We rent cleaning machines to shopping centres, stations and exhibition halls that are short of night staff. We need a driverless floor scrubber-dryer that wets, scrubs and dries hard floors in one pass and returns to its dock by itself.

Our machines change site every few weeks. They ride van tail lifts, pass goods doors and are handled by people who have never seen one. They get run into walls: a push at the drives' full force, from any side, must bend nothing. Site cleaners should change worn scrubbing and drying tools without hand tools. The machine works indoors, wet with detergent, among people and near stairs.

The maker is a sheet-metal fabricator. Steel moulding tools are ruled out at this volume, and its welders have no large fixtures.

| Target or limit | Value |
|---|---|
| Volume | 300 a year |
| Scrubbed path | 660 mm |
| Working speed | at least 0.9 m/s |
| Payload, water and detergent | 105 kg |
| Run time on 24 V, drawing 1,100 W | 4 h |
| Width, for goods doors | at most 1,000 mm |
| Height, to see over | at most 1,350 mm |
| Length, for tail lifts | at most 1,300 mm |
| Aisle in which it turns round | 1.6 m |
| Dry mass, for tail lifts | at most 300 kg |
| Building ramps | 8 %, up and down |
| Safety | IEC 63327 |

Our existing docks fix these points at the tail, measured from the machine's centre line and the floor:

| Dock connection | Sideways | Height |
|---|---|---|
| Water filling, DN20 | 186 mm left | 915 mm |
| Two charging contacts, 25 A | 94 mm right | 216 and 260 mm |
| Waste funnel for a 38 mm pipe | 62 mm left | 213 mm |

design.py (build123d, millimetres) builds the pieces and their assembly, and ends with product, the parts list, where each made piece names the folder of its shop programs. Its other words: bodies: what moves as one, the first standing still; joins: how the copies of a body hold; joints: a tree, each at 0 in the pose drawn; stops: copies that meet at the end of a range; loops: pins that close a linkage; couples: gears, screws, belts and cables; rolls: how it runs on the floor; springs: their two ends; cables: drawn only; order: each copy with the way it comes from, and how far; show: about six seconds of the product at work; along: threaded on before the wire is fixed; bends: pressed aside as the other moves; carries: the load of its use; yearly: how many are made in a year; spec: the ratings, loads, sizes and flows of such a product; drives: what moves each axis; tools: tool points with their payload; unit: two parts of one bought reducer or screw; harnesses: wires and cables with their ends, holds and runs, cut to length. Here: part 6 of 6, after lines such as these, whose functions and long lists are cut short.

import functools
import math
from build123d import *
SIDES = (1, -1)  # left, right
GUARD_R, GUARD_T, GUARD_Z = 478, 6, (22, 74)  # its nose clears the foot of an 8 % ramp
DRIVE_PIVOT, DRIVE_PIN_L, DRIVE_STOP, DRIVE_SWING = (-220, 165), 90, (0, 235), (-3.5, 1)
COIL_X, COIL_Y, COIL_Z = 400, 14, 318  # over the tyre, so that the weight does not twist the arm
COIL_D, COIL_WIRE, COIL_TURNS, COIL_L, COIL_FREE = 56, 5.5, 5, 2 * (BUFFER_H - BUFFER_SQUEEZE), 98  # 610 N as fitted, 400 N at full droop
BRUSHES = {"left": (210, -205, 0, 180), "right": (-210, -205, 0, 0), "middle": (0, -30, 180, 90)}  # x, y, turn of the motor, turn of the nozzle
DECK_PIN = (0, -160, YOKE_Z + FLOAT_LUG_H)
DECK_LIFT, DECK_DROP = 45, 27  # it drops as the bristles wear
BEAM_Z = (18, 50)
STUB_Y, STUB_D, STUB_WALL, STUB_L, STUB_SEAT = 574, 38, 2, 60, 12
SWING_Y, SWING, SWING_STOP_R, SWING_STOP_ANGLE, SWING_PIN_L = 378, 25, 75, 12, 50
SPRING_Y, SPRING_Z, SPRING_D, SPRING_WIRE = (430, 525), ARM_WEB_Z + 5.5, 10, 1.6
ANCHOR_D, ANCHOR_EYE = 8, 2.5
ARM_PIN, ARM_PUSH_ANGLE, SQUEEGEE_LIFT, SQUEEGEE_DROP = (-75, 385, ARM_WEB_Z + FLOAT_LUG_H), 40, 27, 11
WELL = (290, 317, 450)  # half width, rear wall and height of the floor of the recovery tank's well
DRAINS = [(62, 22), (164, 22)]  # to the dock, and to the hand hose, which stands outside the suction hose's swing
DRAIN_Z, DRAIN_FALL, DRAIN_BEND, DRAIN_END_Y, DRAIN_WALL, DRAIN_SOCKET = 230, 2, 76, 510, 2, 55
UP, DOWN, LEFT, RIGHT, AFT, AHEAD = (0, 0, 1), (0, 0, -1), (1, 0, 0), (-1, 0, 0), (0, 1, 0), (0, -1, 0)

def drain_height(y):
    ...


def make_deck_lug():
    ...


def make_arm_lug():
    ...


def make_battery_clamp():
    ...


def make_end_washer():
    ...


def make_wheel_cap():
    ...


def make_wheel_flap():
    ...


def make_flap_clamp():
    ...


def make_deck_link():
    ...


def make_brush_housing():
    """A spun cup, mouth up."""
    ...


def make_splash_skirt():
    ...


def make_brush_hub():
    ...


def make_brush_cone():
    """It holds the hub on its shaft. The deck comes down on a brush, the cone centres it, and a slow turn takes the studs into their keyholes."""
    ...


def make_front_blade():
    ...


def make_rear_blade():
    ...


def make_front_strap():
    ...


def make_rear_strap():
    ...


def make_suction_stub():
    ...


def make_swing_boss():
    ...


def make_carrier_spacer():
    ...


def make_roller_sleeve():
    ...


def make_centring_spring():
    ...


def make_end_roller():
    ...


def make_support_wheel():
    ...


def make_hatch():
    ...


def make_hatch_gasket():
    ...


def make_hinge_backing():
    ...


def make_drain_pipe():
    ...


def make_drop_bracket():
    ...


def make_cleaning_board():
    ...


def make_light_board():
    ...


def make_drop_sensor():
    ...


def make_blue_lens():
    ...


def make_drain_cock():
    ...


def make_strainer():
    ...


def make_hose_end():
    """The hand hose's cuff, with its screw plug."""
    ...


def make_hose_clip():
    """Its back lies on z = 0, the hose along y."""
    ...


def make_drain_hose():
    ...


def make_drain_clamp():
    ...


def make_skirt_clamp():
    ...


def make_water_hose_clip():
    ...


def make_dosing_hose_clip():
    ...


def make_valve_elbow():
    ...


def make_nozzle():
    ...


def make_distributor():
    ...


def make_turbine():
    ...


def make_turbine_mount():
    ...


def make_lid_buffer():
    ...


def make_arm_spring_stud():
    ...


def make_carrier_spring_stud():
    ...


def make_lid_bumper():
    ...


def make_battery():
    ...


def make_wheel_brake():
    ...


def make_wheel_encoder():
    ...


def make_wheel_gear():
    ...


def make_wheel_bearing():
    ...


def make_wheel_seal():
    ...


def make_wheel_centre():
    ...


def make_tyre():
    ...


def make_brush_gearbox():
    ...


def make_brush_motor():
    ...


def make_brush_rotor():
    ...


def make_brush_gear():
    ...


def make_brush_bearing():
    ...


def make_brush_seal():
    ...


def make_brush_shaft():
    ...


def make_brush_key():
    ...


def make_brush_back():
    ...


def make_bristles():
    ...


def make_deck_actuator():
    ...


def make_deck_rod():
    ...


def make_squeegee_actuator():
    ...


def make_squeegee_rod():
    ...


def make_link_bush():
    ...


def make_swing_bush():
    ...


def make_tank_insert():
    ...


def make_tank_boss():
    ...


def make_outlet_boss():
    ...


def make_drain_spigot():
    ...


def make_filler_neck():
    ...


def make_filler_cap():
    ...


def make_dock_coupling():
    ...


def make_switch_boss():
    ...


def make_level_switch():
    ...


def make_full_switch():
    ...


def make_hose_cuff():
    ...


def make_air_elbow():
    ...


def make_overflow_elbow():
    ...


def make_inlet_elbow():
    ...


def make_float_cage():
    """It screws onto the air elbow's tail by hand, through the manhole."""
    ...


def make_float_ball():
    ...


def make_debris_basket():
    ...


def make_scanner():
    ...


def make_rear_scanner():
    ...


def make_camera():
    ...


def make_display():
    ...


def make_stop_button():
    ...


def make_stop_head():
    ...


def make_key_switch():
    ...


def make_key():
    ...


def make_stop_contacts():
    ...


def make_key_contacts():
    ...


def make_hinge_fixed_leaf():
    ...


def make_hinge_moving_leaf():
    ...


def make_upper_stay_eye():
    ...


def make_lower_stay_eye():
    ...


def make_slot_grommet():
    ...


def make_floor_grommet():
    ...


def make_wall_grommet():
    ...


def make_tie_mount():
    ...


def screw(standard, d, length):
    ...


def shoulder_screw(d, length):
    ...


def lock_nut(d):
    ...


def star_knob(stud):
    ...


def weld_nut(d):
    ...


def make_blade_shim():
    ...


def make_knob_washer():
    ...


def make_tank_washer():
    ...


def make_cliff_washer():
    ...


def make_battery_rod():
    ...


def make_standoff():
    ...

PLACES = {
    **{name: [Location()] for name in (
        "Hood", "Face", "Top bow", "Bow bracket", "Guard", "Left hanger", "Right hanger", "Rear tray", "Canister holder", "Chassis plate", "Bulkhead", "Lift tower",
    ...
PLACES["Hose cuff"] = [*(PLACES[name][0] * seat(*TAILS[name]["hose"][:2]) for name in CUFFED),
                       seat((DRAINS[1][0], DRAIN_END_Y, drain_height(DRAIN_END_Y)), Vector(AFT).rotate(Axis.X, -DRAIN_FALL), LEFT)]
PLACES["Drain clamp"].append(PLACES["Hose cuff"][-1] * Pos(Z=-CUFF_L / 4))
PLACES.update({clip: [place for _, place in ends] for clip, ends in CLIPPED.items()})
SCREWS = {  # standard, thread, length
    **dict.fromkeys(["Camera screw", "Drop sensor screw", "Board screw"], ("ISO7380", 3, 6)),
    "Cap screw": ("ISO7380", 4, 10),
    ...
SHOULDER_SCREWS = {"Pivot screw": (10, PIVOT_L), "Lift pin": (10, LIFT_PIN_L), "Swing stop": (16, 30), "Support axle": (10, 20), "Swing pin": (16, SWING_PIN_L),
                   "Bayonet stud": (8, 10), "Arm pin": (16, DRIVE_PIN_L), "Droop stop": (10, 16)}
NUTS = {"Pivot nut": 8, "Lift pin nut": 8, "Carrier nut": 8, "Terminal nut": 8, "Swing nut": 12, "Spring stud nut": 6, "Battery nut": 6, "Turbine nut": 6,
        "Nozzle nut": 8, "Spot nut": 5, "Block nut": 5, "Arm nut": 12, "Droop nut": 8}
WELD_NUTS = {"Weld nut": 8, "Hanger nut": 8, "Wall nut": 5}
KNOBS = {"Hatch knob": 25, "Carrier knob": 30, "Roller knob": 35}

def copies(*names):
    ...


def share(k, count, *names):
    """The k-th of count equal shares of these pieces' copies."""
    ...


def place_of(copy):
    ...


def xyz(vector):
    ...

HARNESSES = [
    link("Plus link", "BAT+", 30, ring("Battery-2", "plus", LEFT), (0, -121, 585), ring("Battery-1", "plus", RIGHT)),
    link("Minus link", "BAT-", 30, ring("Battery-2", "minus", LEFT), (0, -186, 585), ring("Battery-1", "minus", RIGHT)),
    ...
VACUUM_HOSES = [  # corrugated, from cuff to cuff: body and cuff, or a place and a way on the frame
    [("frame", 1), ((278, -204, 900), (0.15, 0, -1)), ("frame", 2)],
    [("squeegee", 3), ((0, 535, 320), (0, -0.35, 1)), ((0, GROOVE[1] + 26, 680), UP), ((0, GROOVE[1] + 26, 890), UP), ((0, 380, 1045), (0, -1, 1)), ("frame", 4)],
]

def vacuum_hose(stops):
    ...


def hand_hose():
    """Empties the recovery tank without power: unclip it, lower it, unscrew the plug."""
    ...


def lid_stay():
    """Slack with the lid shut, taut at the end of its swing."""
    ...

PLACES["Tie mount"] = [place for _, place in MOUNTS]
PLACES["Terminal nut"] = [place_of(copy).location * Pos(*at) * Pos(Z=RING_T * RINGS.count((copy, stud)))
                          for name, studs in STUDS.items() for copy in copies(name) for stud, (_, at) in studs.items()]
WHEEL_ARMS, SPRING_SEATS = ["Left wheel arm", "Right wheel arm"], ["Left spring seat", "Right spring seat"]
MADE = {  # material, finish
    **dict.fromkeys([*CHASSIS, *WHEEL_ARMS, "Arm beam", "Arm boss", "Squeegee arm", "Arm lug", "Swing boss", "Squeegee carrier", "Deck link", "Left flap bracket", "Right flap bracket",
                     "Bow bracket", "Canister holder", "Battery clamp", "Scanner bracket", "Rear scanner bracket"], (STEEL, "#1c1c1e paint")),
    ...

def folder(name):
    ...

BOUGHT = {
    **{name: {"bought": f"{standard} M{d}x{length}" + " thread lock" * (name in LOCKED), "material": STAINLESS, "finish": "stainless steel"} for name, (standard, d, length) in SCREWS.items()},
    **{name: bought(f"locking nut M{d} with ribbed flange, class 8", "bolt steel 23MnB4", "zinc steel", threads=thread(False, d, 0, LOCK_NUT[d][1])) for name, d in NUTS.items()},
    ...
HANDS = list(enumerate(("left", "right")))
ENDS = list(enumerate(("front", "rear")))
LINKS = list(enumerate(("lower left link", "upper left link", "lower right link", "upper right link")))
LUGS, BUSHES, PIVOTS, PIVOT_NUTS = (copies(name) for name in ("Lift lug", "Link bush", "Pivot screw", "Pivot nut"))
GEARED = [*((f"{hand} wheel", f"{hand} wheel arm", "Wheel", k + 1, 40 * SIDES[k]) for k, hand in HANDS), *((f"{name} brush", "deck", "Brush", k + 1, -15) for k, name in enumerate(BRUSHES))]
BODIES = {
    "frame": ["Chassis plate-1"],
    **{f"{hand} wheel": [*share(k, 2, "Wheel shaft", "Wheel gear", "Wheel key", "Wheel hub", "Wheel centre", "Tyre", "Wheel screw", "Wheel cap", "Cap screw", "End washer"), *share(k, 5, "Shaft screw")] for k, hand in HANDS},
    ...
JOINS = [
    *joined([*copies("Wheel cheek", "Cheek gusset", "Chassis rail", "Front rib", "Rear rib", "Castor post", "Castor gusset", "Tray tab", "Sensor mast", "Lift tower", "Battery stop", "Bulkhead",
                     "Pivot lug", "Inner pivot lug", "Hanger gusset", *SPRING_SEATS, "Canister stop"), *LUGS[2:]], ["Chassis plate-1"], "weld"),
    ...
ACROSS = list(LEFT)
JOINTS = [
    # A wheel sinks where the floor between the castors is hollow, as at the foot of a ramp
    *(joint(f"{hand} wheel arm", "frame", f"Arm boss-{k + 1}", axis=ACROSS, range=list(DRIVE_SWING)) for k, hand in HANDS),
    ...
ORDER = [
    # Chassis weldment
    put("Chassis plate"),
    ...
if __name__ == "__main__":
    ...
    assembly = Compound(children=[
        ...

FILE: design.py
        *[place * make_wheel_brake() for place in PLACES["Wheel brake"]],  # Wheel brake
        *[place * make_wheel_encoder() for place in PLACES["Wheel encoder"]],  # Wheel encoder
        *[place * make_wheel_gear() for place in PLACES["Wheel gear"]],  # Wheel gear
        *[place * make_wheel_bearing() for place in PLACES["Wheel bearing"]],  # Wheel bearing
        *[place * make_wheel_seal() for place in PLACES["Wheel seal"]],  # Wheel seal
        *[place * screw(*SCREWS["Drive screw"]) for place in PLACES["Drive screw"]],  # Drive screw
        *[place * make_end_washer() for place in PLACES["End washer"]],  # End washer
        *[place * screw(*SCREWS["Shaft screw"]) for place in PLACES["Shaft screw"]],  # Shaft screw
        *[place * make_wheel_centre() for place in PLACES["Wheel centre"]],  # Wheel centre
        *[place * make_tyre() for place in PLACES["Tyre"]],  # Tyre
        *[place * screw(*SCREWS["Wheel screw"]) for place in PLACES["Wheel screw"]],  # Wheel screw
        *[place * make_wheel_cap() for place in PLACES["Wheel cap"]],  # Wheel cap
        *[place * screw(*SCREWS["Cap screw"]) for place in PLACES["Cap screw"]],  # Cap screw
        *[place * screw(*SCREWS["Flap bracket screw"]) for place in PLACES["Flap bracket screw"]],  # Flap bracket screw
        *[place * make_wheel_flap() for place in PLACES["Wheel flap"]],  # Wheel flap
        *[place * make_flap_clamp() for place in PLACES["Flap clamp"]],  # Flap clamp
        *[place * screw(*SCREWS["Flap screw"]) for place in PLACES["Flap screw"]],  # Flap screw
        *[place * make_deck_lug() for place in PLACES["Deck lug"]],  # Deck lug
        *[place * make_deck_link() for place in PLACES["Deck link"]],  # Deck link
        *[place * make_link_bush() for place in PLACES["Link bush"]],  # Link bush
        *[place * shoulder_screw(*SHOULDER_SCREWS["Pivot screw"]) for place in PLACES["Pivot screw"]],  # Pivot screw
        *[place * lock_nut(NUTS["Pivot nut"]) for place in PLACES["Pivot nut"]],  # Pivot nut
        *[place * make_deck_actuator() for place in PLACES["Deck actuator"]],  # Deck actuator
        *[place * make_deck_rod() for place in PLACES["Deck rod"]],  # Deck rod
        *[place * make_squeegee_actuator() for place in PLACES["Squeegee actuator"]],  # Squeegee actuator
        *[place * make_squeegee_rod() for place in PLACES["Squeegee rod"]],  # Squeegee rod
        *[place * shoulder_screw(*SHOULDER_SCREWS["Lift pin"]) for place in PLACES["Lift pin"]],  # Lift pin
        *[place * lock_nut(NUTS["Lift pin nut"]) for place in PLACES["Lift pin nut"]],  # Lift pin nut
        *[place * make_brush_gearbox() for place in PLACES["Brush gearbox"]],  # Brush gearbox
        *[place * make_brush_motor() for place in PLACES["Brush motor"]],  # Brush motor
        *[place * make_brush_rotor() for place in PLACES["Brush rotor"]],  # Brush rotor
        *[place * make_brush_gear() for place in PLACES["Brush gear"]],  # Brush gear
        *[place * make_brush_bearing() for place in PLACES["Brush bearing"]],  # Brush bearing
        *[place * make_brush_seal() for place in PLACES["Brush seal"]],  # Brush seal
        *[place * make_brush_shaft() for place in PLACES["Brush shaft"]],  # Brush shaft
        *[place * make_brush_key() for place in PLACES["Brush key"]],  # Brush key
        *[place * make_brush_housing() for place in PLACES["Brush housing"]],  # Brush housing
        *[place * screw(*SCREWS["Deck screw"]) for place in PLACES["Deck screw"]],  # Deck screw
        *[place * make_splash_skirt() for place in PLACES["Splash skirt"]],  # Splash skirt
        *[place * make_skirt_clamp() for place in PLACES["Skirt clamp"]],  # Skirt clamp
        *[place * make_brush_hub() for place in PLACES["Brush hub"]],  # Brush hub
        *[place * make_brush_cone() for place in PLACES["Brush cone"]],  # Brush cone
        *[place * shoulder_screw(*SHOULDER_SCREWS["Bayonet stud"]) for place in PLACES["Bayonet stud"]],  # Bayonet stud
        *[place * make_brush_back() for place in PLACES["Brush back"]],  # Brush back
        *[place * make_bristles() for place in PLACES["Bristles"]],  # Bristles
        *[place * make_valve_elbow() for place in PLACES["Valve elbow"]],  # Valve elbow
        *[place * make_nozzle() for place in PLACES["Nozzle"]],  # Nozzle
        *[place * lock_nut(NUTS["Nozzle nut"]) for place in PLACES["Nozzle nut"]],  # Nozzle nut
        *[place * make_distributor() for place in PLACES["Distributor"]],  # Distributor
        *[place * make_arm_lug() for place in PLACES["Arm lug"]],  # Arm lug
        *[place * make_swing_boss() for place in PLACES["Swing boss"]],  # Swing boss
        *[place * make_swing_bush() for place in PLACES["Swing bush"]],  # Swing bush
        *[place * shoulder_screw(*SHOULDER_SCREWS["Swing pin"]) for place in PLACES["Swing pin"]],  # Swing pin
        *[place * lock_nut(NUTS["Swing nut"]) for place in PLACES["Swing nut"]],  # Swing nut
        *[place * shoulder_screw(*SHOULDER_SCREWS["Swing stop"]) for place in PLACES["Swing stop"]],  # Swing stop
        *[place * shoulder_screw(*SHOULDER_SCREWS["Support axle"]) for place in PLACES["Support axle"]],  # Support axle
        *[place * make_support_wheel() for place in PLACES["Support wheel"]],  # Support wheel
        *[place * lock_nut(NUTS["Carrier nut"]) for place in PLACES["Carrier nut"]],  # Carrier nut
        *[place * make_arm_spring_stud() for place in PLACES["Arm spring stud"]],  # Arm spring stud
        *[place * make_carrier_spring_stud() for place in PLACES["Carrier spring stud"]],  # Carrier spring stud
        *[place * lock_nut(NUTS["Spring stud nut"]) for place in PLACES["Spring stud nut"]],  # Spring stud nut
        *[place * make_centring_spring() for place in PLACES["Centring spring"]],  # Centring spring
        *[place * make_carrier_spacer() for place in PLACES["Carrier spacer"]],  # Carrier spacer
        *[place * make_blade_shim() for place in PLACES["Blade shim"]],  # Blade shim
        *[place * star_knob(KNOBS["Carrier knob"]) for place in PLACES["Carrier knob"]],  # Carrier knob
        *[place * make_suction_stub() for place in PLACES["Suction stub"]],  # Suction stub
        *[place * make_front_blade() for place in PLACES["Front blade"]],  # Front blade
        *[place * make_front_strap() for place in PLACES["Front strap"]],  # Front strap
        *[place * make_rear_blade() for place in PLACES["Rear blade"]],  # Rear blade
        *[place * make_rear_strap() for place in PLACES["Rear strap"]],  # Rear strap
        *[place * screw(*SCREWS["Strap screw"]) for place in PLACES["Strap screw"]],  # Strap screw
        *[place * make_roller_sleeve() for place in PLACES["Roller sleeve"]],  # Roller sleeve
        *[place * make_end_roller() for place in PLACES["End roller"]],  # End roller
        *[place * make_knob_washer() for place in PLACES["Knob washer"]],  # Knob washer
        *[place * star_knob(KNOBS["Roller knob"]) for place in PLACES["Roller knob"]],  # Roller knob
        *[place * make_tank_insert() for place in PLACES["Tank insert"]],  # Tank insert
        *[place * make_tank_boss() for place in PLACES["Tank boss"]],  # Tank boss
        *[place * screw(*SCREWS["Tank screw"]) for place in PLACES["Tank screw"]],  # Tank screw
        *[place * make_tank_washer() for place in PLACES["Tank washer"]],  # Tank washer
        *[place * make_outlet_boss() for place in PLACES["Outlet boss"]],  # Outlet boss
        *[place * make_drain_cock() for place in PLACES["Drain cock"]],  # Drain cock
        *[place * make_strainer() for place in PLACES["Strainer"]],  # Strainer
        *[place * make_overflow_elbow() for place in PLACES["Overflow elbow"]],  # Overflow elbow
        *[place * make_switch_boss() for place in PLACES["Switch boss"]],  # Switch boss
        *[place * make_level_switch() for place in PLACES["Level switch"]],  # Level switch
        *[place * make_full_switch() for place in PLACES["Full switch"]],  # Full switch
        *[place * make_filler_neck() for place in PLACES["Filler neck"]],  # Filler neck
        *[place * make_filler_cap() for place in PLACES["Filler cap"]],  # Filler cap
        *[place * make_dock_coupling() for place in PLACES["Dock coupling"]],  # Dock coupling
        *[place * make_drain_spigot() for place in PLACES["Drain spigot"]],  # Drain spigot
        *[place * make_drain_hose() for place in PLACES["Drain hose"]],  # Drain hose
        *[place * make_drain_clamp() for place in PLACES["Drain clamp"]],  # Drain clamp
        *[place * make_drain_pipe() for place in PLACES["Drain pipe"]],  # Drain pipe
        *[place * make_hose_clip() for place in PLACES["Hose clip"]],  # Hose clip
        *[place * make_hose_end() for place in PLACES["Hose end"]],  # Hose end
        *[place * screw(*SCREWS["Clip screw"]) for place in PLACES["Clip screw"]],  # Clip screw
        *[place * make_float_cage() for place in PLACES["Float cage"]],  # Float cage
        *[place * make_float_ball() for place in PLACES["Float ball"]],  # Float ball
        *[place * make_air_elbow() for place in PLACES["Air elbow"]],  # Air elbow
        *[place * make_inlet_elbow() for place in PLACES["Inlet elbow"]],  # Inlet elbow
        *[place * make_debris_basket() for place in PLACES["Debris basket"]],  # Debris basket
        *[place * make_hatch_gasket() for place in PLACES["Hatch gasket"]],  # Hatch gasket
        *[place * make_hatch() for place in PLACES["Hatch"]],  # Hatch
        *[place * star_knob(KNOBS["Hatch knob"]) for place in PLACES["Hatch knob"]],  # Hatch knob
        *[place * make_lid_buffer() for place in PLACES["Lid buffer"]],  # Lid buffer
        *[place * make_lid_bumper() for place in PLACES["Lid bumper"]],  # Lid bumper
        *[place * make_hinge_fixed_leaf() for place in PLACES["Hinge fixed leaf"]],  # Hinge fixed leaf
        *[place * make_hinge_moving_leaf() for place in PLACES["Hinge moving leaf"]],  # Hinge moving leaf
        *[place * make_hinge_backing() for place in PLACES["Hinge backing"]],  # Hinge backing
        *[place * screw(*SCREWS["Hinge screw"]) for place in PLACES["Hinge screw"]],  # Hinge screw
        *[place * screw(*SCREWS["Lid screw"]) for place in PLACES["Lid screw"]],  # Lid screw
        *[place * make_display() for place in PLACES["Display"]],  # Display
        *[place * screw(*SCREWS["Display screw"]) for place in PLACES["Display screw"]],  # Display screw
        *[place * make_upper_stay_eye() for place in PLACES["Upper stay eye"]],  # Upper stay eye
        *[place * make_lower_stay_eye() for place in PLACES["Lower stay eye"]],  # Lower stay eye
        *[place * screw(*SCREWS["Stay screw"]) for place in PLACES["Stay screw"]],  # Stay screw
        *[place * make_stop_button() for place in PLACES["Stop button"]],  # Stop button
        *[place * make_stop_head() for place in PLACES["Stop head"]],  # Stop head
        *[place * make_stop_contacts() for place in PLACES["Stop contacts"]],  # Stop contacts
        *[place * make_key_switch() for place in PLACES["Key switch"]],  # Key switch
        *[place * make_key() for place in PLACES["Key"]],  # Key
        *[place * make_key_contacts() for place in PLACES["Key contacts"]],  # Key contacts
        *[place * make_battery() for place in PLACES["Battery"]],  # Battery
        *[place * make_battery_clamp() for place in PLACES["Battery clamp"]],  # Battery clamp
        *[place * make_battery_rod() for place in PLACES["Battery rod"]],  # Battery rod
        *[place * lock_nut(NUTS["Battery nut"]) for place in PLACES["Battery nut"]],  # Battery nut
        *[place * make_turbine() for place in PLACES["Turbine"]],  # Turbine
        *[place * make_turbine_mount() for place in PLACES["Turbine mount"]],  # Turbine mount
        *[place * lock_nut(NUTS["Turbine nut"]) for place in PLACES["Turbine nut"]],  # Turbine nut
        *[place * screw(*SCREWS["Floor screw"]) for place in PLACES["Floor screw"]],  # Floor screw
        *[place * screw(*SCREWS["Wall screw"]) for place in PLACES["Wall screw"]],  # Wall screw
        *[place * make_cliff_washer() for place in PLACES["Cliff washer"]],  # Cliff washer
        *[place * screw(*SCREWS["Under screw"]) for place in PLACES["Under screw"]],  # Under screw
        *[place * screw(*SCREWS["Switch screw"]) for place in PLACES["Switch screw"]],  # Switch screw
        *[place * screw(*SCREWS["Spot screw"]) for place in PLACES["Spot screw"]],  # Spot screw
        *[place * lock_nut(NUTS["Spot nut"]) for place in PLACES["Spot nut"]],  # Spot nut
        *[place * weld_nut(WELD_NUTS["Wall nut"]) for place in PLACES["Wall nut"]],  # Wall nut
        *[place * screw(*SCREWS["Panel screw"]) for place in PLACES["Panel screw"]],  # Panel screw
        *[place * screw(*SCREWS["Cover screw"]) for place in PLACES["Cover screw"]],  # Cover screw
        *[place * make_blue_lens() for place in PLACES["Blue lens"]],  # Blue lens
        *[place * make_camera() for place in PLACES["Camera"]],  # Camera
        *[place * screw(*SCREWS["Camera screw"]) for place in PLACES["Camera screw"]],  # Camera screw
        *[place * make_drop_bracket() for place in PLACES["Drop bracket"]],  # Drop bracket
        *[place * make_drop_sensor() for place in PLACES["Drop sensor"]],  # Drop sensor
        *[place * screw(*SCREWS["Drop sensor screw"]) for place in PLACES["Drop sensor screw"]],  # Drop sensor screw
        *[place * make_scanner() for place in PLACES["Scanner"]],  # Scanner
        *[place * screw(*SCREWS["Scanner screw"]) for place in PLACES["Scanner screw"]],  # Scanner screw
        *[place * make_rear_scanner() for place in PLACES["Rear scanner"]],  # Rear scanner
        *[place * screw(*SCREWS["Rear scanner screw"]) for place in PLACES["Rear scanner screw"]],  # Rear scanner screw
        *[place * make_standoff() for place in PLACES["Standoff"]],  # Standoff
        *[place * make_cleaning_board() for place in PLACES["Cleaning board"]],  # Cleaning board
        *[place * make_light_board() for place in PLACES["Light board"]],  # Light board
        *[place * screw(*SCREWS["Board screw"]) for place in PLACES["Board screw"]],  # Board screw
        *[place * make_slot_grommet() for place in PLACES["Slot grommet"]],  # Slot grommet
        *[place * make_floor_grommet() for place in PLACES["Floor grommet"]],  # Floor grommet
        *[place * make_wall_grommet() for place in PLACES["Wall grommet"]],  # Wall grommet
        *[place * make_hose_cuff() for place in PLACES["Hose cuff"]],  # Hose cuff
        *[place * make_water_hose_clip() for place in PLACES["Water hose clip"]],  # Water hose clip
        *[place * make_dosing_hose_clip() for place in PLACES["Dosing hose clip"]],  # Dosing hose clip
        *[place * make_tie_mount() for place in PLACES["Tie mount"]],  # Tie mount
        *[place * lock_nut(NUTS["Terminal nut"]) for place in PLACES["Terminal nut"]],  # Terminal nut
    ])

product = {
    "name": "Autonomous floor scrubber-dryer robot",
    "yearly": 300,
    "pieces": {**{name: {"folder": folder(name), "material": material, "finish": finish} for name, (material, finish) in MADE.items()}, **BOUGHT},
    "bodies": BODIES,
    "joins": JOINS,
    "joints": JOINTS,
    "loops": [
        *({"between": [name, "deck"], "at": xyz(place_of(BUSHES[k + 4]).origin), "axis": ACROSS} for k, name in LINKS[1:]),
        {"between": ["deck lift", "deck"], "at": list(DECK_PIN), "axis": ACROSS},
        {"between": ["squeegee lift", "squeegee arm"], "at": list(ARM_PIN), "axis": ACROSS},
    ],
    "couples": [{"follows": f"{name} rotor", "drive": name, "ratio": -ratio, "between": [f"{unit} rotor-{k}", f"{unit} gear-{k}"], "unit": True} for name, _, unit, k, ratio in GEARED],
    "stops": [
        *({"joint": "squeegee", "at": side * SWING, "between": ["Swing stop-1", "Squeegee arm-1"]} for side in SIDES),
        *({"joint": f"{hand} wheel arm", "at": angle, "between": [f"{WHEEL_ARMS[k]}-1", f"Droop stop-{k + 1}"]} for k, hand in HANDS for angle in DRIVE_SWING),
        {"joint": "lid", "at": 0, "between": ["Lid-1", "Lid buffer-1"]},
    ],
    "springs": [
        {"copy": "Centring spring-1", "from": ["squeegee arm", [0, SPRING_Y[0] + ANCHOR_D / 2, SPRING_Z]], "to": ["squeegee", [0, SPRING_Y[1] - ANCHOR_D / 2, SPRING_Z]]},
        *({"copy": f"Wheel spring-{k + 1}", "from": ["frame", [SIDES[k] * COIL_X, COIL_Y, COIL_Z + COIL_L]], "to": [f"{hand} wheel arm", [SIDES[k] * COIL_X, COIL_Y, COIL_Z]]} for k, hand in HANDS),
    ],
    "bends": [copies("Spring buffer")[k::2] for k, _ in HANDS],
    "drives": [
        *({"joint": f"{hand} wheel", "by": share(k, 2, "Wheel gearbox", "Wheel shaft"), "rated": 30, "peak": 60, "speed": 384, "brake": True} for k, hand in HANDS),
        *({"joint": f"{name} brush", "by": share(k, 3, "Brush gearbox", "Brush shaft"), "rated": 11, "peak": 25, "speed": 1020} for k, name in enumerate(BRUSHES)),
        *({"joint": f"{name.lower()} lift", "by": copies(f"{name} actuator", f"{name} rod"), "rated": 1000, "peak": 1200, "speed": 15, "brake": True}  # self-locking screw
          for name in ("Deck", "Squeegee")),
    ],
    "rolls": {"along": list(AHEAD), "wheels": [*([f"{hand} wheel", f"Tyre-{k + 1}"] for k, hand in HANDS), *([f"{name} castor wheel", f"Castor wheel-{k + 1}"] for k, name in ENDS),
                                               *([f"{hand} support wheel", f"Support wheel-{k + 1}"] for k, hand in HANDS)]},
    # Supply: two 24 V 104 Ah packs in parallel; the main switch under the lid parts them from everything else (Battery return, Switched return).
    # Charging, 25 A: dock contacts, charge relay, the right pack's fused port (Dock, Charge). The relay takes its power from the dock and passes current inward only,
    #   so a flat or switched-off robot charges, and the contacts are dead elsewhere. Its signal contact tells the safety controller that the robot is docked.
    # Power rail, 24 V, 46 A in work and 86 A with every motor at its rating: 100 A fuse, contactor, brush controller, traction controller (25 mm2 links).
    # Control rail, 24 V, 3.5 A: 5 A fuse, key switch (Console), safety controller, and from it computer, sensors, coils, and the logic of both motor controllers,
    #   which precharge the power rail before the contactor closes. The cleaning board's logic and the lights hang on it too.
    # Auxiliary rail, 24 V, 5.5 A at most: the traction controller's output, behind the contactor, feeds the cleaning board's power stages (Board supply).
    # Wheel motors, their brakes and encoders: traction controller (Left and Right traction). Brush motors and turbine: brush controller (own leads).
    # Actuators with their potentiometers, pumps, valves, level switches, light loop and blue spot: cleaning board (lifts, Pumps, Valves, Full switch, Lights).
    # Scanner data, range sensor, camera and display: computer (Sensors, Camera, Console). CAN: computer, cleaning board, safety, traction and brush controller.
    # Both scanners, the drop and cliff sensors and the safety edge go to the safety controller (Sensors). It drops RUN, watches the wheels slow down, and then takes
    #   the torque off on two channels (Traction stop, Brush stop); the brakes close at standstill.
    #   It allows 1 m/s only ahead, and only while all three drop sensors see level floor; else, in tight turns and in reverse, 0.25 m/s, from which the cliff
    #   sensors stop the robot within 50 mm. By the wheels' speeds it chooses each scanner's field: fast, slow, turning or docking.
    # The stop button's two contacts take the torque off and drop the contactor as well; its mirror contact must answer before a restart (Contactor coil).
    "harnesses": HARNESSES,
    "cables": [*(vacuum_hose(stops) for stops in VACUUM_HOSES), hand_hose(), lid_stay()],  # the three hoses are stretch hoses of 38 mm bore
    "order": ORDER,
    "show": [
        {"move": {"roll": 700, "squeegee": -15, **{f"{name} brush": 1440 for name in BRUSHES}}, "light": True, "seconds": 1.5, "steady": True},
        {"move": {"roll": 1400, "squeegee": 15, **{f"{name} brush": 2880 for name in BRUSHES}}, "seconds": 1.5, "steady": True},
        {"move": {"deck lift": -DECK_LIFT, "squeegee lift": -SQUEEGEE_LIFT, "squeegee": 0, "lid": 60}, "seconds": 3, "steady": True},
    ],
    "tools": [{"on": "Fresh tank-1", "at": [15, 270, 575], "payload_kg": 105}],
    "carries": [{"on": ["Fresh tank-1"], "newtons": 1030}],
    "spec": {
        "grams": 235000,  # dry, with batteries: an estimate
        "volts": 24,
        "watts": 1100,
        "run_hours": 4,
        "loads": [{"in": "Recovery tank-1", "bar": 0.18},  # suction, so the air presses from outside
                  {"on": "Guard-1", "newtons": 800, "way": list(AFT), "at": [0, -GUARD_R, sum(GUARD_Z) / 2]}],  # the drives' peak thrust
        "flows": [
            *({"of": "water", "bar": 0.08, "in": [x, y, WELL[2] - 5], "out": [x, DRAIN_END_Y - 5, round(drain_height(DRAIN_END_Y - 5), 1)], "bore": 32} for x, y in DRAINS),
            {"of": "air", "bar": 0.18, "in": [0, STUB_Y, BEAM_Z[0] + 5], "out": [0, STUB_Y, BEAM_Z[1] + STUB_L], "bore": 32},
        ],
    },
}
